We survey buried pipelines from small ships, and we build and mend our own equipment. We need a tethered underwater inspection robot (ROV) that flies along a pipe, films it and carries our pipe tracker.

1. Build 12 a year, for about €150,000 each with bought parts. Our shop has a router, a mill, a lathe, saws and a TIG set; other work must be available in small lots.
2. It works in seawater down to 600 m.
3. The ship supplies 3,000 V, 400 Hz, three-phase, and 6,800 W. The 16 mm tether also holds the data fibre. It may not bend tighter than 200 mm radius, and a 2 kN pull must not reach its connections.
4. It pushes 800 N ahead and 400 N up or down, and can also move sideways and turn on the spot.
5. Two cameras look from straight up to straight down at 30°/s. The tilt holds 15 N·m, and the cameras take a 200 N push from ahead while they look ahead.
6. The tracker has three flat windings, 978 x 578 x 15 mm, side by side at 650 mm centres, and an electronics pod of 128 x 440 mm. Except for leads and connectors, no metal may lie within 300 mm of the windings. Either front corner takes a 300 N push from ahead.
7. With tracker and trim weights off, it carries 45 kg (weight in water) of other tools.
8. It weighs at most 400 kg in air and hangs from one crane hook, near level with the tracker on or off. Allow for twice its weight at launch.
9. With the tracker on, it parks in 3.2 x 2.2 m. With the tracker off, it passes a 1.0 m door.
10. A thruster's fuse can be changed on deck with the tracker on.
11. Slack lifting gear must not reach a propeller from above.

## Design

**What the brief loads onto the vehicle**

1. At 600 m the sea presses with 1,025 × 9.81 × 600 = 6.0 MPa. At launch the hook pulls 400 × 9.81 × 2 = 7.85 kN. These two loads settle the housings and the lift frame. Twelve a year is too few for moulds, so pieces come from plate, bar and tube, with printing where a shape is truly curved.

**A frame that weighs nothing in water**

2. Two side frames of 20 mm polypropylene (PP), 1,450 x 880 mm, carry everything. Aluminium plate of 6 mm would weigh about the same in air, but 10 kg/m² in water, where the PP lifts by about 2 kg/m². The aluminium would need more foam and a coating. PP is routed in our own shop. The frames stand 820 mm apart over their outsides, for the door.

3. Five PP floor beams, 65 x 40 mm, each have a row of eleven holes for tools and trim lead. With 450 N in mid-span, a beam sees 450 × 780 / 4 = 88 N·m, or 6.4 MPa at its counterbored hole. Steel tools of that weight in water are about 52 kg in air; doubled at launch they give about 14.5 MPa, against about 30 MPa yield.

4. Two floats of syntactic foam with linings, about 175 l in all, lie on top, and the lead lies at the bottom. That keeps the vehicle upright without control.

**Push from 6.8 kW**

5. Eight level thrusters stand at 45°, so the same units push ahead, sideways and in a turn. Two upright ones lift. A 170 mm ducted propeller should give 245 N at 3.2 N·m and 1,700 rpm. Eight give 8 × 245 × cos 45° = 1,386 N. Half of them run in reverse, where a duct helps less, and the frame's posts stand in their streams. I expect about 1,000 N to be left.

6. Four level thrusters are the alternative. For 800 N ahead after the same losses, each must give 392 N, and together they take 4.6 kW at their shafts. Eight take 3.3 kW, since power grows with thrust to the power 1.5. Four also need 5.1 N·m each, a larger motor. Larger propellers, 240 mm across, would save the power, but their ducts would be about 280 mm across and the channel for the upright ones is at most 260 mm wide. Eight small ones let all ten thrusters be one design, which serves the price.

7. The upright thrusters stand in the channel between the floats. Wells of 200 mm through the floats would cost 17 l of foam. A grille with ribs 12 mm deep covers the top of each upright duct. Openings of 47 mm would stop the lifting ring, but not a loop of slack rope, so the grille has slots 8 mm wide. With a fivefold reserve a lifting rope must bear 5 × 7.85 = 39 kN, which takes steel wire of about 9 mm. Thinner rope, of fibre too, is barred from the lifting gear.

**Keeping 6 MPa off seals and flat walls**

8. The motors run in oil, which a sprung compensator holds 0.5 bar above the sea. A dry motor would put 60 bar on a shaft seal made for 5 bar. The motor drives its propeller directly. A 6002 bearing in the nose takes the thrust, and a second one floats.

9. The transformer and the tether's splices also lie in oil, in two milled boxes. Dry, a box's 6 mm wall would see 6.0 × 77² / (2 × 6²) = 490 MPa. With oil inside, it carries only the compensator's small overpressure.

10. Each motor's drive board lies in the motor's oil, so its parts must bear the sea's pressure. The other electronics must stay dry, so they get a round aluminium pod. Its 8 mm wall sees 6.0 × 106 / 8 = 80 MPa, and would buckle at about 2.42 × 69,000 × (8 / 204)^2.5 / (0.93 × 2.46) = 22 MPa of sea pressure. Its caps are 32 mm thick in the middle and see about 73 MPa, twice that at the centre hole, against 276 MPa yield.

11. The thruster fuses lie within 100 mm of the pod's port end. The tracker's rail lies 128 mm outside that cap, so the cap can be drawn back far enough to bare them.

**One hook, two balance points**

12. A 316 box beam, 50 x 50 x 4 mm, runs across the vehicle and carries an upright plate with seven eyes at 35 mm pitch. The hook moves to another eye when the tracker comes off. The beam sees 7.85 × 0.764 / 4 = 1.5 kN·m, or 158 MPa against about 205 MPa yield. With the hook in the aftmost eye, 125 mm off the beam's axis, twist brings that to about 166 MPa. A 40 mm beam of the same wall and corners would see about 270 MPa. Ten M8 screws pass the load into the side frames.

13. A woven grip on the last eye takes the tether's pull. A clamp below it holds only the slack tail.

**Cameras that hold their aim**

14. A 24 V gear motor of 936:1 gives 10 N·m, and 15 N·m at its peak. At 30°/s the peak takes 15 × 0.524 = 7.9 W from a 20 W motor. A brake holds the angle. The carrier runs between the tilt shaft and a bush on the other side, so a push doesn't hang on one bearing pair. Pins stop it at ±95°, before its leads go taut.

**A boom the tracker can't sense**

15. The windings sit in routed PVC formers on 40 mm square tubes of phenolic laminate. Their bolts are nylon. The nearest steel is at the rail hangers, about 350 mm behind the windings.

16. At launch about 38 kg of boom loads each rail with 373 N. Unbraced, a rail would see about 94 MPa at its hanger's holes, too much for laminate. A brace at 15° takes the load as 373 / sin 15° = 1.44 kN of pull. At its foot a laminate sleeve of 244 mm² takes that in shear at 5.9 MPa.

**Making**

- PP, HDPE and PVC plates: routed. Decks and shelves are tapped in their edges, which saves brackets; four knees brace the upright thrusters.
- Acetal clamps and thruster pedestals: milled.
- Thruster housings, pod and tilt unit: 6061, turned, anodised and painted. The nylon ducts are turned and milled.
- Propellers, grilles and sonar cage: printed in PA12. A mould would be spread over only 60 propellers of each hand a year.
- Lift frame: sawn and laser-cut 316, TIG welded; its ends are tapped after that, and it is passivated.
- Boom: sawn tube, drilled in a jig. A sleeve at each bolt keeps it from crushing the 3 mm walls.
- Bought: motors, gear motor, bearings, seals, connectors, cameras, lamps, sonar, transformer, compensators, lifting gear.

**Cables**

- 3,000 V goes to the junction box, then to the transformer; 250 V DC feeds the thrusters, each behind its own fuse.
- Leads run along the middle rails on screwed cleats, and cross on the decks, tied through holes. Thruster and instrument plugs have different pins, so they can't be swapped.

**Assembly and service**

1. Weld the lift frame; build and test thrusters, tilt unit, pod and boxes on the bench.
2. Lay the starboard frame flat; add floor beams, saddles, lead, pods and boxes.
3. Land the two decks, each with four thrusters, on their dowels.
4. Land the top, complete with floats, lift frame, cameras and sonar.
5. Close the port frame and plug in the leads.
6. Bolt on the boom, then trim in seawater.

A thruster comes off with two band clamps and one plug.

**Check against the brief**

1. Volume: met, no moulds needed. Price: not costed; one thruster design, flat plate and printed propellers serve it, but quotes and shop hours must be added up against the €150,000 before release.
2. 600 m: pod tube and caps hold by the sums above. Foam, drive boards in oil and bought units are to be pressure-tested.
3. Power: open. At 0.65 kW for each thruster at full rating, both thrust targets at once take at least 0.65 × (8 × 0.8^1.5 + 2 × 1.13^1.5) = 5.3 kW, and the 24 V side 0.3 kW. Whether the other 1.2 kW cover conversion losses, reverse running and the grilles is to be measured. All ten thrusters at full rating would take 6.5 kW. With the 24 V side and conversion losses that goes past 6,800 W, so the control board adds up the drives' power and cuts all ten back before the ship's supply is overdrawn. Tether: its bends are drawn at 200 mm, exactly the limit, which leaves nothing for laying by hand, so the route must be eased or guides must hold the curve; the 2 kN pull goes to the grip, to be tested.
4. Thrust: about 1,000 N ahead and 490 N upright before the losses of grilles and reverse running; to be tested. The push down is missed: both upright ones then run in reverse, and with the level ones' losses 490 × 1,000 / 1,386 = 354 N are left of the 400 N. No posts stand in their streams, but only half of the level ones run in reverse, and the grilles, which close about 27% of each mouth, take more, so the push down has to be measured with them on. Their motors must bear at least 3.2 × 400 / 354 = 3.6 N·m without overheating, and more if less push is left, or all ten thrusters need a stronger one, at a higher price. The posts cover about 40% of the bow streams, the price of a closed frame. The tracker pod lies about 520 mm below the bow upright duct and disturbs its jet. If less than 800 N ahead or 400 N up is left with posts and pod in place, the posts must be slimmer, the pod must move, or the stronger motors must make it up. Sideways and turning: met, as the eight stand at 45° and reverse.
5. Cameras: ±90° and 30°/s met. 15 N·m is the motor's peak, so the brake must hold it for longer; brake and 200 N push are to be tested.
6. Tracker: metal distance met, about 350 mm. The front bar sees 23 MPa with 300 N at its end, but the outer formers reach 150 mm past it; a push on their corners is to be tested.
7. Tools: met by estimate, about 51 to 52 kg of spare lift with foam of 0.35 kg/l; to be tested in water. Floats 255 mm high would leave 44 to 45 kg, with no margin. At 270 mm they hold 10.4 l more, which lifts 10.4 × (1.025 - 0.35) = 7.0 kg. Foam of more than 0.38 kg/l would use that up. With the tracker on, five trim weights of 8.5 kg instead of 7 kg take the added lift back.
8. Mass: met by estimate, 348 kg with the tracker and all trim lead. Twice the weight: the beam holds by the sum above; the welded frame is to be proof-loaded. Level hang: to be tested; the tether's grip occupies the foremost eye, and its slack tail blocks the next. The centre of mass has to be worked out with the tracker on and off; if it lies beyond the five free eyes, the plate needs more.
9. Size: met, under 2.85 x 1.95 m with loose cords, and 832 mm wide without the tracker.
10. Fuses: met by the layout; to be tried with the leads on.
11. Lifting gear: met at both upright ducts, for the lifting ring with its 22 mm bar and for rope of 9 mm or more, as the grilles' slots are 8 mm wide. They close about 27% of the mouth, where 47 mm openings would close 12%; the thrust that this costs has to be measured. The eight level propellers lie under the floats, but their ducts are open. Whether a loop over the side or down the channel can reach them is not shown; if a trial says so, their mouths, which face outboard, need grilles too, for which they are already tapped, and their other ends, which face the channel, need guards of their own.

**Too little push down**

The model that follows still has the 3.2 N·m motors, and they hold up its release. How much stronger they must be follows from the push measured in reverse with the grilles on; a longer motor would then lengthen the housings of all ten thrusters.

design.py (build123d, millimetres) builds the pieces and their assembly, and ends with product, the parts list, where each made piece names the folder of its shop programs. Its other words: bodies: what moves as one, the first standing still; joins: how the copies of a body hold; joints: a tree, each at 0 in the pose drawn; cables: drawn only; order: each copy with the way it comes from, and how far; show: about six seconds of the product at work; stands: false if it is held, hung or bolted down; mounted: what a wall, door or bench holds; carries: the load of its use; yearly: how many are made in a year; spec: the ratings, loads, sizes and flows of such a product; drives: what moves each axis; tools: tool points with their payload. Part 1 of 5:

FILE: design.py
"""Bow toward +x, starboard toward -y."""
import math

from build123d import *


KEEL = 210  # the vehicle hangs with its skids this high; all heights below count from the skids
SIDES = (-1, 1)  # starboard, port
PITCH = {3: 0.5, 4: 0.7, 5: 0.8, 6: 1.0, 8: 1.25, 10: 1.5, 12: 1.75, 12.7: 1.27, 25: 1.5}
CORE = {3: 2.5, 4: 3.3, 5: 4.2, 6: 5.0, 8: 6.8, 10: 8.5, 12: 10.2, 12.7: 11.5, 25: 23.5}
CLEAR = {3: 3.4, 4: 4.5, 5: 5.5, 6: 6.6, 8: 9, 10: 11, 12: 13}
PORT, PORT_L, PORT_THREAD = 12.7, 13, 16  # 1/2-20 UNF bulkhead connector
BIG_PORT = 25  # M25 x 1.5: the power, link and fibre connectors, the tether gland and the filler
ELBOW_HOLE, ELBOW_STUD, ELBOW_NUT = 25.5, 38, (30, 4)  # a right-angle one stands in a clear hole, and is held at its angle while its back nut is tightened
EDGE, EDGE_BREAK = 0.5, 0.4  # lead-in on turned edges; chamfer on milled ones that a hand meets
FIT, END_FLOAT = 0.05, 0.3  # come off a spigot; off what lies behind a floating bearing

# Side frames
STERN, BOW, HEIGHT, HALF_WIDTH, PLATE_EDGE = -725, 725, 880, 410, 4
FRAME_T, PLATE = 20, 25  # side frames, shelves and knees; spines, stern plate and saddles
INSIDE = HALF_WIDTH - FRAME_T
CHIN, WINDOW_R = 520, 25
SIDE_OUTLINE = [(STERN, 0, 140), (CHIN, 0, 120), (CHIN, 350, 20), (BOW, 600, 80), (BOW, HEIGHT, 60), (STERN, HEIGHT, 50)]
SLOTS, SLOT_Z = [(-665, -245), (-190, 120), (170, 670)], (752, 842)
UPPER_Z, LOWER_Z = (410, 690), (65, 355)
UPPER_WINDOWS = [
    [(-665, UPPER_Z[0]), (-265, UPPER_Z[0]), (-390, UPPER_Z[1]), (-665, UPPER_Z[1])],
    [(-190, UPPER_Z[0]), (95, UPPER_Z[0]), (240, UPPER_Z[1]), (-315, UPPER_Z[1])],
    [(175, UPPER_Z[0]), (510, UPPER_Z[0]), (670, 605), (670, UPPER_Z[1]), (320, UPPER_Z[1])],
]
LOWER_WINDOWS = [
    [(-665, LOWER_Z[0], 75), (-275, LOWER_Z[0]), (-275, LOWER_Z[1]), (-665, LOWER_Z[1])],
    [(-205, LOWER_Z[0]), (110, LOWER_Z[0]), (110, LOWER_Z[1]), (-205, LOWER_Z[1])],
    [(170, LOWER_Z[0]), (430, LOWER_Z[0]), (430, 330), (170, 330)],
]
EDGE_THREAD = 28  # M8 in the edge of a plate
RINGS = {4: (4.3, 9, 0, 0.8), 8: (8.4, 16, 0, 1.6), 10: (10.5, 20, 0, 2), 12: (13, 24, 0, 2.5)}  # ISO 7089 washers
WIDE_RINGS = {8: (8.4, 24, 0, 2), 12: (13, 37, 0, 3)}  # ISO 7093 washers
EARTH_THREAD, TAG_REACH, TAG_H = 7, 7, 6  # M4 earth screws with their ring terminals
DOWEL_D, DOWEL_L, DOWEL_SEAT, DOWEL_HOLE = 8, 30, 16, 8.2  # decks and shelves land on dowels before they are screwed
CLEAT, CLEAT_Z = (30, 20, 10), 382  # the harness is tied to these, along the middle rail, on the bow post and up the slanted posts
CLEATS = [*[(x, CLEAT_Z) for x in (-350, -230, -140, -60, 50, 150, 260)], (695, 675), (-259, 480), (-330, 640), (192, 520), (249, 630)]
ANODE, SMALL_ANODE, ANODE_THREAD = (36, 20, 10), (25, 12, 6), 7  # diameter, height and screw seat; each housing has its own, on a bare spot

# Floor beams
FLOOR_Z, FLOOR_W, FLOOR_T, FLOOR_SCREW, FLOOR_SCREW_Z = 5, 65, 40, 19, 32
FLOOR_X = {"boxes": -620, "stern ballast": -515, "pod": -150, "tracker": 135, "bow ballast": 340}
FLOOR_PITCH, FLOOR_HOLES, FLOOR_RECESS = 65, 11, (18, 7)  # accessory holes, counterbored from below
BARREL_D, BARREL_L, BARREL_INSET, BARREL_WAY = 12, 20, 25, 38  # barrel nuts for the screws in their ends
WEIGHT = (92, 190, 43)  # lead, taken off as payload goes on; the coils' leads pass 3 mm above it
WEIGHTS = [("stern ballast", -2), ("stern ballast", 1), ("bow ballast", -4), ("bow ballast", -1), ("bow ballast", 2)]  # beam and hole
FLOOR_TOP = FLOOR_Z + FLOOR_T

# Thruster decks
DECK_Z, DECK_T = 375, 20
BOW_DECK, BOW_DECK_SCREWS, BOW_DECK_DOWELS = (335, 535), (370, 435, 500), (402, 468)
STERN_DECK, STERN_DECK_SCREWS, STERN_DECK_DOWELS = (STERN, -415), (-690, -575, -460), (-632, -518)
DECK_WINDOW = (100, 150)
TIE_INSET, TIE_Y, TIE_AISLE = 25, (0, 130, 250, 340), 110  # the harness crosses along a deck's inner edge, and is tied through these holes and the window
TETHER_SLOT = (-530, 322, 130, 36)  # x, y, length, width

# Shelves, spines and stern plate
SHELF_Z, CHANNEL = 705, 130
SHELF_IN, SHELF_TOP, SHELF_MID = CHANNEL + PLATE, SHELF_Z + FRAME_T, SHELF_Z + FRAME_T / 2
SHELF_STERN, SHELF_NOSE, SPINE_BOW, SPINE_TOP = -745, 790, 750, 765
SHELF_SCREWS, SPINE_SCREWS = (-690, -480, -270, 290, 490, 695), (-690, -440, -170, 110, 360, 560)
SHELF_DOWELS, SHELF_NOTCH = (-585, 550), 11  # notched for the tilt unit's plates and the lift beam's ends
SHELF_WINDOWS, SHELF_RAIL = [(-485, -380), (-240, -10), (50, 160), (300, 440)], 40
KNEE, KNEE_ARM, KNEE_X, KNEE_SCREWS, KNEE_BOLT = (100, 105), 32, 50, (35, 90), 85  # two knees brace the lobe that carries a vertical thruster against the shelf
FIN_X, FIN_TOP, LOBE_Z, LOBE_W = -640, 950, 585, 65
STERN_PLATE_X, STERN_PLATE_Z, STERN_PLATE_SCREWS = -690, (790, 950), (815, 925)

# Floats
FLOAT_X, FLOAT_Y, FLOAT_H, FLOAT_TAPER = (-710, 610), (162, INSIDE - 3), 270, (200, 30)
FLOAT_BEVELS = (15, 25, 40, 35, 50)  # inner, tapered, bow, outer and stern edge
LINING_X, LINING_T = (-590, FLOAT_X[1] - FLOAT_TAPER[0]), 53  # the floats step in over the spines
INSERT_D, INSERT_L, INSERT_THREAD = 30, 50, 30
DECK_BEAM_X, DECK_BEAM_L, DECK_BOLTS = (-515, 470), 760, (205, 345)  # these and the lift beam tie shelves and floats together

# Lift frame; the hook goes in the eye that lies over the centre of mass, with the tracker or without it
LIFT_X, LIFT_BEAM, LIFT_END_T, LIFT_POST_T = 20, (50, 50, 4, 8), 8, 12
LIFT_SCREWS, LIFT_END_X = tuple(LIFT_X + 55 * k for k in range(-2, 3)), (LIFT_X - 135, LIFT_X + 135)
EYE_Z, EYE_D, EYE_PITCH, EYE_RIM, PACKING = 865, 16.5, 35, 24, (17, 34, 0, 4.4)  # each eye takes the 16 mm pin of a 2 t shackle
EYES = [EYE_PITCH * k for k in range(-3, 4)]
HOOK_X, GRIP_X = EYES[4], EYES[6]
POST_COLLAR, POST_KNEE, GUSSET = 16, 765, (90, 130, 10)  # round the beam; where the fore edge turns in; foot, height and corner snipe
POST_WINDOW = [(-85, 828), (0, 828), (0, 720), (-12, 720)]
SHACKLE_R, SHACKLE_BAR, SHACKLE_LEG, SHACKLE_EYE = 18, 14, 57, (34, 15)
SWIVEL_EYE, SWIVEL_TOP, LINK = 40, 160, (52, 86, 22)  # the eye passes over an end of the shackle; radius, straight and bar of the master link
TETHER_D, GRIP_LEAN, GRIP_ASIDE, GRIP_SLEEVE, GRIP_EYE = 16, 20, 38, (230, 460), (38, 7)  # a woven grip takes the tether's pull to a shackle
TETHER_BEND = 200  # the least radius that its cores and fibre bear
TAIL_CLAMP, TAIL_CLAMP_AT, TAIL_BORE, TAIL_SCREW, BELL_MOUTH = (70, 20, 50), (EYES[5], 795), 15, 23, 4  # it holds the slack tail

# Thrusters: z runs from the duct's mouth to the tail, and the pedestal lies toward -y. They are filled with oil through the compensator's port and bled
# beside it; the compensator's spring keeps the oil 0.5 bar over the sea, and its 30 ml take the 12 ml by which the oil swells as it warms by 70 K
THRUST_CENTRE, VECTOR, DUCT_Y = -40, 45, 305
DUCT_X = {(1, 1): 392, (1, -1): 327, (-1, 1): 455, (-1, -1): 400}  # from the centre to the mouths, by end and level; the stern pairs blow through the stern windows
STAND = 130  # from the axis to the deck
VERTICAL_X, VERTICAL_Z = 270, 800
DUCT_D, DUCT_L, THROAT, PROP_D, PROP_PITCH, BLADES = 200, 77, 174, 170, 136, 3  # 3.2 N m and 245 N at 1,700 rpm
STRUT, STRUT_Z, DUCT_HUB, DUCT_HOLE, DUCT_POCKET = 10, 58, (88, 94), 46.5, 8
HUB_D, HUB_Z, PIN_Z, PIN_D, PIN_L = 40, (16, 50), 48, 4, 24
SHIM = (12.1, 24, HUB_Z[1], HUB_Z[1] + 1)  # the hub lies between this and a washer that its nut draws onto a step of the shaft
BLADE_ROWS = [(16, 36, 11), (40, 50, 7.5), (64, 62, 5), (86, 72, 3)]  # radius, chord, thickness
GUARD_H, GUARD_RIM, GUARD_DEEP, GUARD_SLOT, GUARD_PITCH = 16, 7, 12, (47, 8), (10, 50)  # a grille keeps slack lifting gear out of each vertical duct: rope of 9 mm can't pass its slots
GUARD_LUG, GUARD_SCREW_Z, GUARD_THREAD = (20, 6, 30), 22, 7  # every duct is tapped for one, so that any thruster fits any place
MOTOR_D, MOTOR_BORE, MOTOR_Z, NOSE_D, NOSE_FLANGE, COLLAR_T, TAIL_Z = 86, 70, (84, 250), 46, DUCT_L, 10, 263
MOTOR_WAIST = (80, 105, 229, 8)  # diameter, from, to, and the length of its ramps
MOUNT_Z, FIN, KEY_Y, KEY_PLAY, FOOT_SCREW = 165, (80, 20), -37.5, 0.3, 26  # the pedestal stands edge on, in a keyway of the housing
STRAP_W, STRAP_T, STRAP_Z, STRAP_Y, STRAP_SLOT = 12, 0.8, 20, -48, (19, 7)  # the band's nylon coat keeps its steel off the paint
CAP_PCD, CAP_SCREWS, CAP_THREAD, TAIL_PORT, TAIL_EARTH, TAIL_BLEED = 78, 3, 15, 18, (-16, 2), (24, -6)
TAIL_ANODE, SMALL_COMPENSATOR = (-26, -7), (40, 60)  # the earth core and the bare end faces join housing and nose to the tail's anode
HOUSING_EARTH, EARTH_NOTCH = (29.5, 150), (26.5, 6)  # radius and angle of the tag's barrel on the bulkhead; floor and width of the board's notch for its core
BEARING = (15, 32, 9)  # 6002
SEAL, TILT_SEAL = (17, 28, 7), (15, 26, 7)  # a thruster has two, back to back with grease between: one faces the oil and one the sea. They go in over the cone of the sleeve
STATOR_Z, BEARING_Z, SEAL_Z, SLEEVE_Z = (108, 178), (87, 192), 54, (52, 70)
BULKHEAD_Z, DRIVE_PILLAR, DRIVE_D, DRIVE_SCREW, BOARD_T = 208, 10, 68, 30, 1.6
DRIVE_Z, LEAD_HOLE, DRIVE_NOTCH = BULKHEAD_Z + DRIVE_PILLAR, (27, 10), (22, 10)  # two holes pass the oil, and one of them the stator's leads
PHASE_PLUG, HALL_PLUG, PLUG_PITCH = (13, 22.5), (-13, 23), 3
# Turned steps: diameter, from, to
HOUSING_OUT = [(MOTOR_D, *MOTOR_Z)]
HOUSING_FRONT = [(71.4, 84, 86, MOTOR_BORE), (MOTOR_BORE, 86, STATOR_Z[1]), (66, STATOR_Z[1], BEARING_Z[1]), (BEARING[1], BEARING_Z[1], 201 + END_FLOAT), (26, 201 + END_FLOAT, 203)]
HOUSING_REAR = [(MOTOR_BORE - 2 * EDGE, BULKHEAD_Z, BULKHEAD_Z + EDGE, MOTOR_BORE), (MOTOR_BORE, BULKHEAD_Z + EDGE, 248), (MOTOR_BORE, 248, MOTOR_Z[1], 71.4)]
NOSE_OUT = [(NOSE_D, 53, NOSE_FLANGE), (MOTOR_D, NOSE_FLANGE, MOTOR_Z[0]), (MOTOR_BORE - FIT, MOTOR_Z[0], 96)]
NOSE_FRONT = [(SEAL[1], 53, SEAL_Z + 2 * SEAL[2]), (21, SEAL_Z + 2 * SEAL[2], 70)]
NOSE_IN = [(21, 70, 72), (28, 72, BEARING_Z[0]), (BEARING[1] + 0.025, BEARING_Z[0], 96)]  # the locating bearing is bonded in
NOSE_GROOVE = (66.8, 89, 91.8)  # O-ring 66 x 2
TAIL_OUT, TAIL_IN = [(MOTOR_BORE - FIT, 238, MOTOR_Z[1]), (MOTOR_D, MOTOR_Z[1], TAIL_Z)], [(60, 238, 249)]
TAIL_GROOVE = (66.8, 242.2, 245)
SHAFT_OUT = [(8, 2, HUB_Z[0]), (12, HUB_Z[0], SHIM[3]), (14, SHIM[3], SLEEVE_Z[1]), (BEARING[0], SLEEVE_Z[1], 96), (19, 96, STATOR_Z[1]), (22, STATOR_Z[1], 183), (19, 183, BEARING_Z[1]), (BEARING[0], BEARING_Z[1], 201)]
SHAFT_RELIEF = (6.2, 13.5, HUB_Z[0])
SLEEVE_OUT = [(15.4, SLEEVE_Z[0], SEAL_Z, SEAL[0]), (SEAL[0], SEAL_Z, SLEEVE_Z[1])]

POD_X, POD_Z, POD_D, POD_BORE, POD_SEAT, POD_L = -74, 195, 220, 196, 200, 520  # with the boom off, a cap draws right out through the window
POD_WAIST = (212, -224, 224, 12)  # at 1,000 m its 8 mm wall bears 133 MPa, and it buckles at 2,500 m
POD_FLANGE, POD_CAP_T, POD_SPIGOT, POD_RECESS, POD_EARTHS = 256, 22, 28, (176, 10), [(0, 36), (0, -56), (-38, 14)]
POD_PORTS, POD_PORT_PCD, RODS, ROD_PCD, ROD_L = 12, 150, 6, 236, 590
RIM_PCD, JACKS, KEY_ANGLE, BOND_ANGLE, RIM_DEPTH = 211, 3, 90, 210, 12  # over the tube's end: M6 jacking holes, a dowel, and an M4 screw that earths the tube
KEY_D, KEY_L, KEY_SEAT, POD_ANODES = 5, 24, 10, [(-30, -30), (30, -30)]
POD_TUBE_IN = [(202, -260, -257, POD_SEAT), (POD_SEAT, -257, -228), (POD_BORE, -228, 228), (POD_SEAT, 228, 257), (POD_SEAT, 257, 260, 202)]
POD_CAP_OUT, POD_CAP_IN = [(POD_SEAT - 2 * FIT, -POD_SPIGOT, 0), (POD_FLANGE, 0, POD_CAP_T)], [(POD_RECESS[0], -POD_SPIGOT, -POD_RECESS[1])]
POD_GROOVES = [(194.2, -21, -17), (194.2, -11, -7)]  # O-rings 194 x 3.5
TRAY_Z, TRAY_T, TRAY_R, TRAY_W, TRAY_Y, TRAY_LIP = -40, 2, 2, 144, (-225, -28), 18
TONGUE_W, TONGUE_H, TONGUE_SCREWS = 70, 23, [(-20, -24), (20, -24)]
TONGUE_Y = -POD_L / 2 + POD_RECESS[1]
SINK_W, SINK_T, SINK_END, SINK_FLANGE = 140, 10, -26, (100, 25)  # the power chassis leads its heat, through paste, into a bare face of its cap
TRAY_SLOT, TRAY_FOOT_T, TRAY_FOOT_SCREW = (0, -207, 104, 16), 12, 52
DOCK, DOCK_EAR_Z, DOCK_NOSE, DOCK_Z = (70, 22, -12), -28, (50, 14, 10), -22  # width, length and top
DOCK_Y = (TRAY_Y[1] - DOCK[1] / 2, SINK_END + DOCK[1] / 2)
STANDOFF_D, STANDOFF_L, PILLAR_STUD = 4.2, 12, 6
CONTROL_BOARD, CONTROL_Y, BOARD_MARGIN = (110, 130), -125, 6
# With the boom on, the port cap draws out 115 mm; every fuse lies within 100 mm of the tube's end, and then stands in the open, under the middle rail
FUSE_BOARD, FUSE_Y, FUSE_NOTCH = (170, 104), 180, (28, 61)  # the main fuse stands in the notch
FUSE_X, FUSE_ROW, FUSE_PLUG_ROW = [21 + 11.5 * k for k in range(6)], 0, 32  # on each side five thrusters, and outermost one pole of the auxiliary feed
FUSE_STUDS, FUSE_LINK = {"line": (70, -36), "bus": (0, -36), "minus": (-70, -36)}, (-48, 47)
FUSE_HOLES = [(s * x, y) for s in SIDES for x, y in ((52, -46), (33, 47), (64, 47))] + [(0, -18)]
CONTROL_PLUGS = {"tilt": (-30, 56), "shelf lamp": (-5, 56), "tilt lamp": (13, 56), "stern lamp": (31, 56), "depth": (48, 26), "leak": (48, 4), "insulation": (48, -16),
                 "supply": (-34, -56), "contactor": (-21, -56), "attitude": (-5, -56), "bus": (9, -56), "link": (23, -56), "near lamp": (36, -56), "instruments": (-48, -4)}
FEEDS = {"camera 1": -5, "camera 2": 0, "sonar": 5}  # each has a fused pair of pins, so far along the instruments' plug
# Units: x, y, face (1 on top), width, length, height
TRAY_UNITS = {"Multiplexer": (20, -125, -1, 90, 110, 24), "Attitude sensor": (-48, -155, -1, 40, 50, 18), "Leak probe": (0, -57, -1, 30, 18, 52)}
SINK_UNITS = {"Rectifier": (-40, 92, 1, 52, 58, 28), "Main fuse": (0, 203, 1, 22, 58, 20), "Contactor": (40, 92, 1, 52, 58, 46),
              "Precharge relay": (44, 28, 1, 36, 44, 22), "Precharge resistor": (0, 30, 1, 28, 50, 15),
              "Converter": (0, 174, -1, 60, 116, 25), "Bus capacitor": (0, 76, -1, 76, 60, 38), "Fan": (0, 17, -1, 50, 50, 20),
              "Insulation monitor": (52, 150, -1, 32, 64, 20), "Bus isolator": (-52, 150, -1, 32, 50, 16)}
# Terminals on top of a unit, from its middle
TERMINALS = {"Rectifier": {"U": (-6, 14), "V": (4, 14), "W": (14, 14), "plus": (16, -10), "minus": (-12, -10)}, "Main fuse": {"in": (0, -12), "out": (0, 6)},
             "Contactor": {"line": (12, 8), "load": (-12, 8), "coil": (4, -22)}, "Precharge resistor": {"in": (4, 0), "out": (-4, 16)},
             "Precharge relay": {"in": (8, 2), "out": (-8, 2), "control": (4, -14)}}
UNITS, UNIT_MARGIN, UNIT_BASE = {**TRAY_UNITS, **SINK_UNITS}, 8, 4
TRACKER_X, TRACKER_Z, TRACKER_D, TRACKER_L = 183, 140, 120, 440
SADDLE_Y, SADDLE_X, SADDLE_GAP, ROD_SLOT = 2 * FLOOR_PITCH, (-232, 84, 275), 1, 16
POD_STRAP, TRACKER_STRAP, EAR_T = (136, 158, 146), (76, 92, 82), 30  # outer radius, ear, screw

# Junction and transformer boxes, filled with oil that carries their heat to the walls; the compensators keep it just over sea pressure
BOX, BOX_Y, BOX_WALL, BOX_FLOOR, BOX_R, LID_T = (124, 340, 120), 3 * FLOOR_PITCH, 16, 22, (8, 14), 14
BOX_FLANGE, BOX_SKIN, BOX_ARCH = 21, 6, (210, 14)  # the wall is full only under the lid, and the floor only at the feet
FOOT_R, ARCH_BREAK = 2, 196  # the feet's corners; the arch's edges are broken as far as the cutter can go between them
BOX_GROOVE = (3.7, 3.4, 2)  # from the pocket, width, depth, for 2.5 cord
LID_SCREWS = [(s * 57, y) for s in SIDES for y in (-156, 0, 156)] + [(0, s * 165) for s in SIDES]  # clear of the thruster that overhangs each lid
LID_PORTS, LID_NIPPLE, LID_BLEED, LID_EARTH = [(0, 28), (0, 80), (0, 132)], (30, 106), (-30, 106), (-34, 54)  # link, outlet and tether or filler
LID_ANODES = [(s * 22, -138) for s in SIDES]
BOX_FEET, BOX_MOUNTS, BOX_EARTH = 2 * FLOOR_PITCH, [(-28, -138), (28, 138)], (-24, 140)
COMPENSATOR, COMPENSATOR_D, COMPENSATOR_H, COMPENSATOR_SCREW, BAND_Z = (-672, 330), 100, 280, 32, 150

# Camera tilt, filled with oil: z runs from the nose outboard
TILT_X, TILT_Y, TILT_Z, TILT_FLANGE, TILT_PCD, CAN_D, CAN_BORE = 665, 105, 640, 96, 84, 70, 60
CAN_PORTS, CAN_BLEED = [(17, -13), (-19, -12)], (0, 18)  # connector and compensator
TILT_PLUG, ENCODER_H = (14, 16, 10), 9  # motor, brake and encoder end in this plug; the connector's pigtail reaches it before the can goes on, and coils up in the can's end
TILT_FACE, TILT_BACK, CAN_FACE, CAN_END, TILT_BEARINGS, TILT_SEAL_Z = 42, 56, 50, 182, (12, 33), 3
TILT_NOSE_OUT = [(48, 0, 34), (TILT_FLANGE, 34, TILT_FACE), (CAN_BORE - FIT, TILT_FACE, TILT_BACK)]
TILT_NOSE_IN = [(17, 0, TILT_SEAL_Z), (TILT_SEAL[1], TILT_SEAL_Z, 10), (28, 10, TILT_BEARINGS[0]), (BEARING[1], TILT_BEARINGS[0], TILT_BACK)]
TILT_GROOVE = (56.8, 47, 49.8)  # O-ring 56 x 2
OIL_SLOT, OIL_RECESS = (6, 2), (42, 24, 30)  # the can's oil passes under the gear motor's flange, and reaches bearings and seal from a recess between the seats
OIL_HOLE, OIL_PCD, OIL_ANGLE = 3.2, 38, 60  # from slot to recess: the lower hole fills, and the upper one vents
CAN_OUT, CAN_IN = [(TILT_FLANGE, TILT_FACE, CAN_FACE), (CAN_D, CAN_FACE, CAN_END)], [(61.4, 42, 44, CAN_BORE), (CAN_BORE, 44, 168)]
TILT_SHAFT_OUT = [(14 - FIT, -22, 0), (BEARING[0], 0, 21), (19, 21, TILT_BEARINGS[1]), (BEARING[0], TILT_BEARINGS[1], 51)]
TILT_SLOT, TILT_PIN_Z, TILT_PIN_D, GEARMOTOR_PCD, GEARMOTOR_END = (5, 7), -15, 5, 50, 140
TILT_COLLAR = (BEARING[0] + FIT, 22, 43, 51)  # keeps the slotted end from spreading
CHEEK_T, CHEEK_W, CHEEK_TOP, CHEEK_SCREWS, CHEEK_ANODE_Z = 10, 60, SPINE_TOP, [(620, 742), (710, 742)], 745
PIVOT_D = 12  # in the stay
PIVOT_BUSH = (CLEAR[6], PIVOT_D - 0.15, 0, 12)
LENS_D, CARRIER_SEATS, CARRIER_PITCH, CARRIER_H, CARRIER_T, SPLIT = 50, (-89, -27, 35), 62, 36, 30, 0.5
CARRIER_Y, CAP_Y, CARRIER_BOSS, CARRIER_SOCKET = (1 - SHELF_IN, 102), (-126, 72), 22, (14, 20)
CARRIER_SCREWS = [CARRIER_SEATS[0] + CARRIER_PITCH * (k - 0.5) for k in range(4)]
TILT_RANGE, OVERRUN, STOP_D, STOP_L, STOP_ARM = 90, 5, 10, 24, 27  # just past each end of its range the carrier's flank meets a pin in the stay, before its leads go taut
STOP_SEAT = STOP_D - 0.02  # an undersize dowel reamer, for the press fit of an ISO 2338 m6 pin

# Lamps, beacon, sonar
CLAMP, CLAMP_SCREW = (84, 31, CARRIER_T), 33
BOW_LAMP, STERN_LAMP, BEACON_Y, BEACON_Z = (600, 335), (-640, 220), 50, 905
SONAR, SONAR_PCD, CAGE_PCD, SONAR_TOP, SONAR_FLANGE, SONAR_HOLE = (700, 290), 145, 81, 130, 6, 30
SONAR_OUT, SONAR_IN = [(160, 0, 22), (130, 22, 40), (104, 40, SONAR_TOP, 96)], [(SONAR_HOLE, 0, 70), (66.2, 70, SONAR_TOP)]
CAGE_BASE, CAGE_H, CAGE_BAR, CAGE_R = (96, 68, 8), 100, 9, 39

# Tracker boom
TUBE, TUBE_WALL, TUBE_R = 40, 3, 3
SLEEVE_HOLE = 18  # through one wall at each bolt
SLEEVE = (CLEAR[12], SLEEVE_HOLE - 0.1, 0, TUBE - TUBE_WALL)
PIVOT_HOLE = 22  # at the foot of a brace one sleeve runs through brace and rail and takes the shear; its bolt only keeps it in
SHEAR_PIN = (CLEAR[12], PIVOT_HOLE - 0.1, 0, 2 * TUBE)
RAIL_Y, RAIL_Z, RAIL_X, RAIL_BOLT = HALF_WIDTH + TUBE / 2, 105, (-285, 1935), -245
BRACE_FOOT, BRACE_SLOPE, BRACE_BOLTS, BRACE_ENDS = 1385, 15, (1275, 1740), (-45, 1800)
BLOCK, BLOCK_OFFSET, BLOCK_SLOT, SPACER = (90, 80, 65), 10, 39, (CLEAR[12], 80, 0, TUBE)
HANGER, HANGER_X, HANGER_BOLT, BLOCK_R = (150, 65, 35), 475, 55, 8
COIL, COIL_X, COIL_PITCH, COIL_R = (1000, 600, 25), 1380, 650, 60
COIL_SIDE, COIL_END, COIL_RIB, COIL_BOSS, COIL_BOLT_X = 36, 62, 28, 70, 457
COIL_GROOVE, COIL_LEAD = (18, 16, 15), (20, 8, 8)  # from the edge or the middle, width, depth
COIL_PLAY = 1  # on each side of the winding, which is bedded on the groove's floor in flexible epoxy that fills this gap
COIL_BOLT_Y, BAR_L, BUMPER_X, BUMPER_L = 130, 1860, 1910, 1600
BAR_Z = RAIL_Z - TUBE
RAIL_STRAP_X = -189  # a strap round rail and skid, beside the clamp
TRIM, TRIM_X, TRIM_R, TRIM_STRAPS, BAND = (350, 200, 90), 1625, 6, (-80, 70), (12, 1.5)
FENDER_Y, FENDER_X, FENDER_D, FENDER_L, ROPE_D, KNOT_D = 655, 1955, 120, 195, 10, 22

X, Y, Z = Vector(1, 0, 0), Vector(0, 1, 0), Vector(0, 0, 1)
UP, DOWN = (Align.CENTER, Align.CENTER, Align.MIN), (Align.CENTER, Align.CENTER, Align.MAX)


def polar(radius, degrees):
    return radius * math.cos(math.radians(degrees)), radius * math.sin(math.radians(degrees))


def ring(pcd, count, start=0):
    return [polar(pcd / 2, start + 360 * k / count) for k in range(count)]


def facing(point, z=Z, x=None):
    """A place whose z points that way."""
    return Location(Plane(origin=point, x_dir=x or (Y if abs(Vector(z).X) > 0.99 else X), z_dir=z))


def at(x, y, z, way=Z, along=None):
    """A place on the vehicle."""
    return facing((x, y, z + KEEL), way, along)


def outline(corners, radius=0):
    """A polygon with round corners: (x, y), or (x, y, its own radius)."""
    with BuildSketch() as shape:
        Polygon(*[c[:2] for c in corners], align=None)
        for c in corners:
            if r := c[2] if len(c) > 2 else radius:
                fillet(shape.vertices().sort_by_distance((*c[:2], 0))[0], r)
    return shape.sketch


def profile(steps, bore=False):
    """The (diameter, z) points of turned steps, each outer corner with its lead-in."""
    out, points = -1 if bore else 1, []
    for k, (d, z0, z1, *cone) in enumerate(steps):
        if cone:
            points += [(d, z0), (cone[0], z1)]
            continue
        before, after = steps[k - 1] if k else None, steps[k + 1] if k + 1 < len(steps) else None
        first = out * (d - before[-1 if len(before) > 3 else 0]) > 0 if before else not bore or d >= max(s[0] for s in steps) or len(steps) == 1
        last = out * (d - after[0]) > 0 if after else not bore or d >= max(s[0] for s in steps) and len(steps) > 1
        points += [(d - 2 * out * EDGE, z0), (d, z0 + EDGE)] if first else [(d, z0)]
        points += [(d, z1 - EDGE), (d - 2 * out * EDGE, z1)] if last else [(d, z1)]
    return [p for k, p in enumerate(points) if not k or p != points[k - 1]]


def section(steps, bore=False):
    """The half section of turned steps, to be revolved about z."""
    points = profile(steps, bore)
    with BuildSketch(Plane.XZ) as half:
        Polygon((0, points[0][1]), *[(d / 2, z) for d, z in points], (0, points[-1][1]), align=None)
    return half.sketch


def groove(d, z0, z1):
    """The half section of an outside groove."""
    with BuildSketch(Plane.XZ) as half:
        with Locations((d / 2, z0)):
            Rectangle(6, z1 - z0, align=(Align.MIN, Align.MIN))
    return half.sketch


def waist(d, waisted, z0, z1, ramp):
    """The half section that a waist takes off a round piece."""
    with BuildSketch(Plane.XZ) as half:
        Polygon((d / 2, z0), (d / 2, z1), (waisted / 2, z1 - ramp), (waisted / 2, z0 + ramp), align=None)
    return half.sketch


def drill(places, d, depth):
    with Locations(*places):
        Cylinder(d / 2, depth, align=DOWN, mode=Mode.SUBTRACT)


def tap(places, d, depth, drilled=None):
    """Blind tapped holes, drilled three pitches deeper."""
    drill(places, d, depth)
    drill(places, CORE[d], drilled or depth + math.ceil(3 * PITCH[d]))


def on(points, z, way=Z):
    return [facing((x, y, z), way) for x, y in points]


def rod(d, z0, z1, mode=Mode.ADD):
    with Locations((0, 0, z0)):
        Cylinder(d / 2, z1 - z0, align=UP, mode=mode)


def hexagon(flats, z0, z1, mode=Mode.ADD):
    with BuildSketch(Plane.XY.offset(z0)) as six:
        RegularPolygon(flats / 2, 6, major_radius=False)
    extrude(six.sketch, z1 - z0, mode=mode)


def box_section(w, h, wall, r):
    with BuildSketch() as tube:
        RectangleRounded(w, h, r)
        RectangleRounded(w - 2 * wall, h - 2 * wall, r - wall, mode=Mode.SUBTRACT) if r > wall else Rectangle(w - 2 * wall, h - 2 * wall, mode=Mode.SUBTRACT)
    return tube.sketch


def corner_holes(size):
    return [(a * (size[0] / 2 - BOARD_MARGIN), b * (size[1] / 2 - BOARD_MARGIN)) for a in SIDES for b in SIDES]


def unit_screws(name):
    face, w, long = UNITS[name][2:5]
    return [(s * face * (w / 2 - UNIT_MARGIN), s * (long / 2 - UNIT_MARGIN)) for s in SIDES]


def brace_point(run):
    """x and z on a brace, so far up from its foot bolt."""
    dx, dz = polar(run, BRACE_SLOPE)
    return BRACE_FOOT - dx, RAIL_Z + dz


def thruster_place(end, side, level):
    way = Vector(end * polar(1, VECTOR)[0], -side * polar(1, VECTOR)[1], 0)
    return at(THRUST_CENTRE + end * DUCT_X[end, level], side * DUCT_Y, DECK_Z + level * (DECK_T / 2 + STAND), way, (Z * level).cross(way))


# end (1 is the bow), side, level (1 is above the deck, 0 a vertical thruster)
THRUSTER_KEYS = [(e, s, v) for e in (1, -1) for v in (1, -1) for s in SIDES] + [(1, -1, 0), (-1, 1, 0)]
THRUSTERS = [thruster_place(e, s, v) if v else at(THRUST_CENTRE + e * VERTICAL_X, 0, VERTICAL_Z, -Z, X * s) for e, s, v in THRUSTER_KEYS]
FEET = [[(t * Pos(0, -STAND, MOUNT_Z + s * FOOT_SCREW)).position for s in SIDES] for t in THRUSTERS]
HANGER_Z = RAIL_Z + (TUBE + HANGER[2]) / 2
BOOM_HOLES = [(RAIL_BOLT, RAIL_Z), (HANGER_X, HANGER_Z), *map(brace_point, BRACE_BOLTS)]
FLOOR_HOLES_XZ = [(x + s * FLOOR_SCREW, FLOOR_SCREW_Z) for x in FLOOR_X.values() for s in SIDES]
DECK_HOLES_XZ = [(x, DECK_Z) for x in BOW_DECK_SCREWS + STERN_DECK_SCREWS]
DOWELS_XZ = [(x, DECK_Z) for x in BOW_DECK_DOWELS + STERN_DECK_DOWELS] + [(x, SHELF_MID) for x in SHELF_DOWELS]
BARRELS = [(a * FLOOR_SCREW, s * (INSIDE - BARREL_INSET)) for a in SIDES for s in SIDES]
BARREL_FLOOR = FLOOR_SCREW_Z - BARREL_L / 2
FLOAT_BOLTS = [(x, y) for x in (*DECK_BEAM_X, LIFT_X) for y in DECK_BOLTS]
FLOAT_PLAN = [(FLOAT_X[0], FLOAT_Y[0]), (FLOAT_X[1] - FLOAT_TAPER[0], FLOAT_Y[0]), (FLOAT_X[1], FLOAT_Y[0] + FLOAT_TAPER[1]), (FLOAT_X[1], FLOAT_Y[1]), (FLOAT_X[0], FLOAT_Y[1])]
COIL_HOLES = [(a * COIL_BOLT_X, b * y) for a in SIDES for b in SIDES for y in (COIL_BOLT_Y, COIL_PITCH - RAIL_Y)]
BAR_BOLTS = [c * COIL_PITCH + s * COIL_BOLT_Y for c in (-1, 0, 1) for s in SIDES]
STATIONS = [THRUST_CENTRE + e * VERTICAL_X for e in (1, -1)]
KNEES = [[x + s * KNEE_X for s in SIDES] for x in STATIONS]  # the bow pair is to starboard, the stern pair to port
GUARD_SEATS = [facing((*polar(DUCT_D / 2, a), GUARD_SCREW_Z), polar(1, a), Z) for a in range(90, 360, 360 // CAP_SCREWS)]
HOUSING_TAG = Rot(0, 0, HOUSING_EARTH[1]) * facing((HOUSING_EARTH[0], -TAG_REACH, BULKHEAD_Z), Z, Y)
TILT_STOPS = [Rot(0, 0, s * (TILT_RANGE + OVERRUN)) * Pos(s * (CARRIER_T + STOP_D) / 2, -STOP_ARM, CHEEK_T) for s in SIDES]
POD_PORT_RING = ring(POD_PORT_PCD, POD_PORTS, 180 / POD_PORTS)
POD_KEY, POD_BOND = polar(RIM_PCD / 2, KEY_ANGLE), polar(RIM_PCD / 2, BOND_ANGLE)
CAP_FRAMES = [facing((0, s * POD_L / 2, 0), Y * s, X * -s) for s in SIDES]
TUBE_FRAME = facing((0, 0, 0), Y)
TRAY_FACE = {1: TRAY_Z, -1: TRAY_Z - TRAY_T}
SINK_FACE = {1: TRAY_FACE[-1] + SINK_T, -1: TRAY_FACE[-1]}
UNIT_FRAMES = {name: facing((x, y, (SINK_FACE if name in SINK_UNITS else TRAY_FACE)[face]), Z * face, X * face) for name, (x, y, face, *_) in UNITS.items()}


# ---------------------------------------------------------------- frame

def make_side_frame():
    with BuildPart() as p:
        with BuildSketch():
            add(outline(SIDE_OUTLINE))
            slots = [[(a, SLOT_Z[0]), (b, SLOT_Z[0]), (b, SLOT_Z[1]), (a, SLOT_Z[1])] for a, b in SLOTS]
            for window in slots + UPPER_WINDOWS + LOWER_WINDOWS:
                add(outline(window, WINDOW_R), mode=Mode.SUBTRACT)
        extrude(amount=FRAME_T)
        faces = p.faces().sort_by(Axis.Z)
        fillet(faces[0].edges() + faces[-1].edges(), PLATE_EDGE)
        drill(on(FLOOR_HOLES_XZ + DECK_HOLES_XZ + [(x, SHELF_MID) for x in SHELF_SCREWS + LIFT_SCREWS] + CLEATS, FRAME_T), CLEAR[8], FRAME_T)
        drill(on(DOWELS_XZ, FRAME_T), DOWEL_HOLE, FRAME_T)
        drill(on(BOOM_HOLES, FRAME_T), CLEAR[12], FRAME_T)
    return p.part


def make_floor_beam():
    points = [(0, FLOOR_PITCH * (k - FLOOR_HOLES // 2)) for k in range(FLOOR_HOLES)]
    with BuildPart() as p:
        Box(FLOOR_W, 2 * INSIDE, FLOOR_T, align=UP)
        drill(on(points, FLOOR_T), CLEAR[8], FLOOR_T)
        drill(on(points, 0, -Z), *FLOOR_RECESS)
        drill(on(BARRELS, FLOOR_T), BARREL_D + 0.1, FLOOR_TOP - BARREL_FLOOR)
        drill([facing((a * FLOOR_SCREW, s * INSIDE, FLOOR_SCREW_Z - FLOOR_Z), Y * s) for a in SIDES for s in SIDES], CLEAR[8], BARREL_WAY)
    return p.part


def make_barrel_nut():
    with BuildPart() as p:
        rod(BARREL_D, 0, BARREL_L)
        chamfer(p.edges().filter_by(GeomType.CIRCLE), EDGE)
        drill([facing((0, BARREL_D / 2, BARREL_L / 2), Y)], 8, BARREL_D)
        with Locations((0, 0, BARREL_L)):
            Box(1.5, BARREL_D, 2, align=DOWN, mode=Mode.SUBTRACT)
    return p.part


def make_harness_cleat():
    long, wide, high = CLEAT
    with BuildPart() as p:
        Box(*CLEAT, align=UP)
        fillet(p.edges().filter_by(Axis.Z), 3)
        with Locations(*[(s * (long / 2 - 6), 0, high / 2) for s in SIDES]):
            Box(5, wide, 3, mode=Mode.SUBTRACT)
        drill(on([(0, 0)], high), 8, high)
    return p.part


def deck_feet(end):
    return [(f.X, f.Y) for (e, _, level), feet in zip(THRUSTER_KEYS, FEET) if e == end and level for f in feet]


def deck_ties(inner, outer):
    inset = math.copysign(TIE_INSET, outer - inner)
    return [(inner + inset, y) for y in sorted({s * y for y in TIE_Y for s in SIDES})] + [(outer - inset, s * TIE_AISLE) for s in SIDES]


def make_bow_deck():
    with BuildPart() as p:
        with BuildSketch():
            with Locations((sum(BOW_DECK) / 2, 0)):
                RectangleRounded(BOW_DECK[1] - BOW_DECK[0], 2 * INSIDE, BLOCK_R)
                RectangleRounded(*DECK_WINDOW, WINDOW_R, mode=Mode.SUBTRACT)
        extrude(amount=DECK_T)
        drill(on(deck_feet(1) + deck_ties(*BOW_DECK), DECK_T), CLEAR[8], DECK_T)
        tap([facing((x, s * INSIDE, DECK_T / 2), Y * s) for x in BOW_DECK_SCREWS for s in SIDES], 8, EDGE_THREAD)
        drill([facing((x, s * INSIDE, DECK_T / 2), Y * s) for x in BOW_DECK_DOWELS for s in SIDES], DOWEL_D - FIT, DOWEL_SEAT)
    return p.part


def make_stern_deck():
    with BuildPart() as p:
        with BuildSketch():
            with Locations((sum(STERN_DECK) / 2, 0)):
                RectangleRounded(STERN_DECK[1] - STERN_DECK[0], 2 * INSIDE, BLOCK_R)
                RectangleRounded(2 * DECK_WINDOW[0], DECK_WINDOW[1], WINDOW_R, mode=Mode.SUBTRACT)
            with Locations(*[(TETHER_SLOT[0], s * TETHER_SLOT[1]) for s in SIDES]):
                SlotOverall(*TETHER_SLOT[2:], mode=Mode.SUBTRACT)
        extrude(amount=DECK_T)
        drill(on(deck_feet(-1) + deck_ties(*STERN_DECK[::-1]) + [(COMPENSATOR[0], s * COMPENSATOR[1] + k * COMPENSATOR_SCREW) for s in SIDES for k in SIDES], DECK_T), CLEAR[8], DECK_T)
        drill(on([(COMPENSATOR[0], s * COMPENSATOR[1]) for s in SIDES], DECK_T), 20, DECK_T)
        tap([facing((x, s * INSIDE, DECK_T / 2), Y * s) for x in STERN_DECK_SCREWS for s in SIDES], 8, EDGE_THREAD)
        drill([facing((x, s * INSIDE, DECK_T / 2), Y * s) for x in STERN_DECK_DOWELS for s in SIDES], DOWEL_D - FIT, DOWEL_SEAT)
    return p.part


def make_shelf():
    """Carries a float; turned over, it serves the other side."""
    def notch(x0, x1, y, depth):
        return [(x0, y, 3), (x0, y + depth, 7), (x1, y + depth, 7), (x1, y, 3)]

    with BuildPart() as p:
        with BuildSketch():
            add(outline([(SHELF_STERN, SHELF_IN, 5), *notch(TILT_X - CHEEK_W - 8, TILT_X + CHEEK_W + 8, SHELF_IN, SHELF_NOTCH), (SPINE_BOW, SHELF_IN, 5), (SHELF_NOSE, 220, 60), (SHELF_NOSE, INSIDE, 80),
                         *notch(LIFT_END_X[1] + 8, LIFT_END_X[0] - 8, INSIDE, -SHELF_NOTCH), (SHELF_STERN, INSIDE, 15)]))
            for x0, x1 in SHELF_WINDOWS:
                with Locations(((x0 + x1) / 2, (SHELF_IN + INSIDE) / 2)):
                    RectangleRounded(x1 - x0, INSIDE - SHELF_IN - 2 * SHELF_RAIL, WINDOW_R, mode=Mode.SUBTRACT)
            with Locations(SONAR):
                Circle(SONAR_HOLE / 2, mode=Mode.SUBTRACT)
        extrude(amount=FRAME_T)
        drill(on(FLOAT_BOLTS, FRAME_T), CLEAR[10], FRAME_T)
        lamps = [(x, y + s * CLAMP_SCREW) for x, y in (BOW_LAMP, STERN_LAMP) for s in SIDES]
        drill(on(lamps + [(SONAR[0] + x, SONAR[1] + y) for x, y in ring(SONAR_PCD, 3)], FRAME_T), 6, FRAME_T)
        drill(on([(x, SHELF_IN + KNEE_BOLT) for pair in KNEES for x in pair], FRAME_T), 8, FRAME_T)
        tap([facing((x, INSIDE, FRAME_T / 2), Y) for x in SHELF_SCREWS] + [facing((x, SHELF_IN, FRAME_T / 2), -Y) for x in SPINE_SCREWS], 8, EDGE_THREAD)
        drill([facing((x, INSIDE, FRAME_T / 2), Y) for x in SHELF_DOWELS], DOWEL_D - FIT, DOWEL_SEAT)
    return p.part


def make_spine():
    """Lines the channel between the floats."""
    lobes = [c for x in sorted(STATIONS) for c in ((x - LOBE_W - 30, SHELF_Z), (x - LOBE_W, LOBE_Z), (x + LOBE_W, LOBE_Z), (x + LOBE_W + 30, SHELF_Z))]
    with BuildPart() as p:
        with BuildSketch():
            add(outline([(STERN, SHELF_Z, 8), *lobes, (SPINE_BOW, SHELF_Z, 12), (SPINE_BOW, SPINE_TOP, 12), (FIN_X + 40, SPINE_TOP), (FIN_X, FIN_TOP), (STERN, FIN_TOP)], 20))
        extrude(amount=PLATE)
        feet = [(x, VERTICAL_Z - MOUNT_Z + s * FOOT_SCREW) for x in STATIONS for s in SIDES]
        knees = [(x, SHELF_Z - drop) for pair in KNEES for x in pair for drop in KNEE_SCREWS]
        drill(on([(x, SHELF_MID) for x in SPINE_SCREWS] + feet + knees + CHEEK_SCREWS + [(STERN_PLATE_X, z) for z in STERN_PLATE_SCREWS], PLATE), CLEAR[8], PLATE)
    return p.part


def make_knee():
    """The origin is the corner between spine and shelf. The pair takes a thruster's 38 N m as 225 N on each bolt."""
    reach, drop = KNEE
    with BuildPart() as p:
        with BuildSketch():
            add(outline([(0, 0, 0), (0, -drop), (KNEE_ARM, -drop), (reach - KNEE_ARM, -KNEE_ARM, 7), (reach, -KNEE_ARM), (reach, 0)], 3))
        extrude(amount=FRAME_T / 2, both=True)
        tap([facing((0, -y, 0), -X) for y in KNEE_SCREWS], 8, EDGE_THREAD)
        drill([facing((KNEE_BOLT, 0, 0), Y)], CLEAR[8], KNEE_ARM)
    return p.part


def make_stern_plate():
    middle, high = sum(STERN_PLATE_Z) / 2, STERN_PLATE_Z[1] - STERN_PLATE_Z[0]
    with BuildPart() as p:
        with BuildSketch():
            with Locations((0, middle)):
                RectangleRounded(2 * CHANNEL, high, BLOCK_R)
            with Locations((-BEACON_Y, middle)):
                RectangleRounded(70, high - 60, WINDOW_R, mode=Mode.SUBTRACT)
        extrude(amount=PLATE)
        drill(on([(BEACON_Y + s * CLAMP_SCREW, BEACON_Z) for s in SIDES], PLATE), 6, PLATE)
        tap([facing((s * CHANNEL, z, PLATE / 2), X * s) for z in STERN_PLATE_SCREWS for s in SIDES], 8, EDGE_THREAD)
    return p.part


def make_port_float():
    with BuildPart() as p:
        with BuildSketch():
            Polygon(*FLOAT_PLAN, align=None)
        extrude(amount=FLOAT_H)
        for a, b, bevel in zip(FLOAT_PLAN, FLOAT_PLAN[1:] + FLOAT_PLAN[:1], FLOAT_BEVELS):
            outward = (Vector(b) - Vector(a)).cross(Z).normalized()
            split(bisect_by=Plane(origin=(*a, FLOAT_H - bevel), z_dir=outward + Z), keep=Keep.BOTTOM)
        drill(on(FLOAT_BOLTS, 0, -Z), INSERT_D + 0.2, INSERT_L)
    return p.part


def make_starboard_float():
    with BuildPart() as p:
        add(make_port_float())
        mirror(about=Plane.XZ, mode=Mode.REPLACE)
    return p.part


LINING_H = SHELF_TOP + FLOAT_H - FLOAT_BEVELS[0] - SPINE_TOP - 1
LINING_SECTION = [(-LINING_T / 2, -LINING_H / 2), (LINING_T / 2, -LINING_H / 2), (LINING_T / 2, LINING_H / 2), (-LINING_T / 2, LINING_H / 2 - LINING_T)]


def make_float_lining():
    """A slab that is bonded to a float's inner face, and carries on its bevel."""
    with BuildPart() as p:
        with BuildSketch(Plane.YZ):
            Polygon(*LINING_SECTION, align=None)
        extrude(amount=(LINING_X[1] - LINING_X[0]) / 2, both=True)
    return p.part


INSERT_OUT, INSERT_GROOVES = [(INSERT_D, 0, INSERT_L)], [(26, z, z + 4) for z in (14, 30)]


def make_float_insert():
    with BuildPart() as p:
        revolve(section(INSERT_OUT), Axis.Z)
        for key in INSERT_GROOVES:
            revolve(groove(*key), Axis.Z, mode=Mode.SUBTRACT)
        tap(on([(0, 0)], 0, -Z), 10, INSERT_THREAD)
    return p.part


# ---------------------------------------------------------------- lift frame

def make_lift_beam():
    with BuildPart() as p:
        extrude(box_section(*LIFT_BEAM), INSIDE - LIFT_END_T, both=True)
        drill([facing((0, -LIFT_BEAM[1] / 2, s * 2 * INSIDE / 3), -Y) for s in SIDES], 10, LIFT_BEAM[2])  # it floods and drains
        drill([facing((0, LIFT_BEAM[1] / 2, s * y), Y) for y in DECK_BOLTS for s in SIDES], CLEAR[10], LIFT_BEAM[1])
    return p.part

def make_lift_end():
    low, arm, (x0, x1) = SHELF_Z - LIFT_BEAM[1] - 6, SHELF_Z - 9, LIFT_END_X
    with BuildPart() as p:
        with BuildSketch():
            add(outline([(x0, arm), (LIFT_X - 70, arm), (LIFT_X - 36, low), (LIFT_X + 36, low), (LIFT_X + 70, arm), (x1, arm), (x1, SHELF_TOP), (x0, SHELF_TOP)], 5))
        extrude(amount=LIFT_END_T)
        drill(on([(x, SHELF_MID) for x in LIFT_SCREWS], LIFT_END_T), 8, LIFT_END_T)
    return p.part


def make_lift_post():
    """Stands fore and aft, round the beam."""
    w, h, _, r = LIFT_BEAM
    aft, fore, top, low, side = EYES[0] - EYE_RIM, EYES[-1] + EYE_RIM, EYE_Z + EYE_RIM, SHELF_Z - h - POST_COLLAR, w / 2 + POST_COLLAR
    with BuildPart() as p:
        with BuildSketch():
            add(outline([(LIFT_X - side, low), (LIFT_X + side, low), (TAIL_CLAMP_AT[0] + TAIL_CLAMP[0] / 2, POST_KNEE), (fore, EYE_Z - EYE_RIM), (fore, top), (aft, top), (aft, EYE_Z - EYE_RIM)], 20))
            add(outline(POST_WINDOW, 5), mode=Mode.SUBTRACT)
            with Locations((LIFT_X, SHELF_Z - h / 2)):
                RectangleRounded(w + 0.4, h + 0.4, r, mode=Mode.SUBTRACT)
        extrude(amount=LIFT_POST_T)
        drill(on([(x, EYE_Z) for x in EYES], LIFT_POST_T), EYE_D, LIFT_POST_T)
        drill(on([(TAIL_CLAMP_AT[0] + s * TAIL_SCREW, TAIL_CLAMP_AT[1]) for s in SIDES], LIFT_POST_T), 8, LIFT_POST_T)
    return p.part


def make_lift_gusset():
    foot, high, snipe = GUSSET
    with BuildPart() as p:
        with BuildSketch():
            Polygon((snipe, 0), (foot, 0), (foot, snipe), (snipe, high), (0, high), (0, snipe), align=None)
        extrude(amount=LIFT_END_T)
    return p.part


def make_tether_clamp():
    """Its halves close on each other, so the sheath is squeezed by a set amount and the fibre is spared; the bore opens out at both ends."""
    w, t, high = TAIL_CLAMP
    with BuildPart() as p:
        with BuildSketch():
            add(outline([(-w / 2, 0), (w / 2, 0), (w / 2, t, 6), (-w / 2, t, 6)]))
            Circle(TAIL_BORE / 2, mode=Mode.SUBTRACT)
        extrude(amount=high / 2, both=True)
        faces = p.faces().sort_by(Axis.Z)
        fillet(faces[0].edges() + faces[-1].edges(), BELL_MOUTH)
        drill([facing((s * TAIL_SCREW, t, 0), Y) for s in SIDES], CLEAR[8], t)
    return p.part


def make_tether_grip():
    """Woven wire sleeve on two legs with an eye; the origin is the middle of the shackle's bar."""
    (hole, wire), (start, end) = GRIP_EYE, GRIP_SLEEVE
    middle = (hole - SHACKLE_BAR) / 2
    with BuildPart() as p:
        with Locations((0, 0, middle)):
            Torus((hole + wire) / 2, wire / 2, rotation=(90, 0, 0))
        with Locations((0, GRIP_ASIDE, start)):
            Cylinder(TETHER_D / 2 + 2.5, end - start, align=UP)
            Cylinder(TETHER_D / 2 + 7, 16, align=UP)
        for s in SIDES:
            root, tip = Vector(3 * s, 0, middle + (hole + wire) / 2), Vector(s * (TETHER_D / 2 + 3.5), GRIP_ASIDE, start + 5)
            with Locations(facing(root, tip - root)):
                Cylinder(2, (tip - root).length, align=UP)
        drill(on([(0, GRIP_ASIDE)], end), TETHER_D, end - start)
    return p.part


def make_shackle():
    r, leg = SHACKLE_R, SHACKLE_LEG
    with BuildPart() as p:
        with BuildLine(Plane.XZ) as bow:
            Line((-r, 0), (-r, leg))
            ThreePointArc((-r, leg), (0, leg + r), (r, leg))
            Line((r, leg), (r, 0))
        with BuildSketch(Plane.XY.shift_origin((-r, 0, 0))):
            Circle(SHACKLE_BAR / 2)
        sweep(path=bow.wire())
        with Locations(*[facing((s * r, 0, 0), X) for s in SIDES]):
            Cylinder(SHACKLE_EYE[0] / 2, SHACKLE_EYE[1])
        drill([facing((30, 0, 0), X)], 16, 60)
    return p.part


def make_shackle_pin():
    """It is moused with wire, which is left off"""
    with BuildPart() as p:
        rod(16, -53, 0)
        hexagon(24, 0, 10)
    return p.part


def make_lift_link():
    """Swivel with an eye below and a master link above; the origin is the middle of the eye."""
    eye, (r, straight, bar) = (SWIVEL_EYE + SHACKLE_BAR) / 2, LINK
    low = SWIVEL_TOP - 3 + r
    with BuildPart() as p:
        Torus(eye, SHACKLE_BAR / 2, rotation=(90, 0, 0))
        rod(30, eye, SWIVEL_TOP)
        with BuildLine(Plane.XZ) as link:
            Line((r, low), (r, low + straight))
            ThreePointArc((r, low + straight), (0, low + straight + r), (-r, low + straight))
            Line((-r, low + straight), (-r, low))
            ThreePointArc((-r, low), (0, low - r), (r, low))
        with BuildSketch(Plane(origin=(r, 0, low))):
            Circle(bar / 2)
        sweep(path=link.wire())
    return p.part
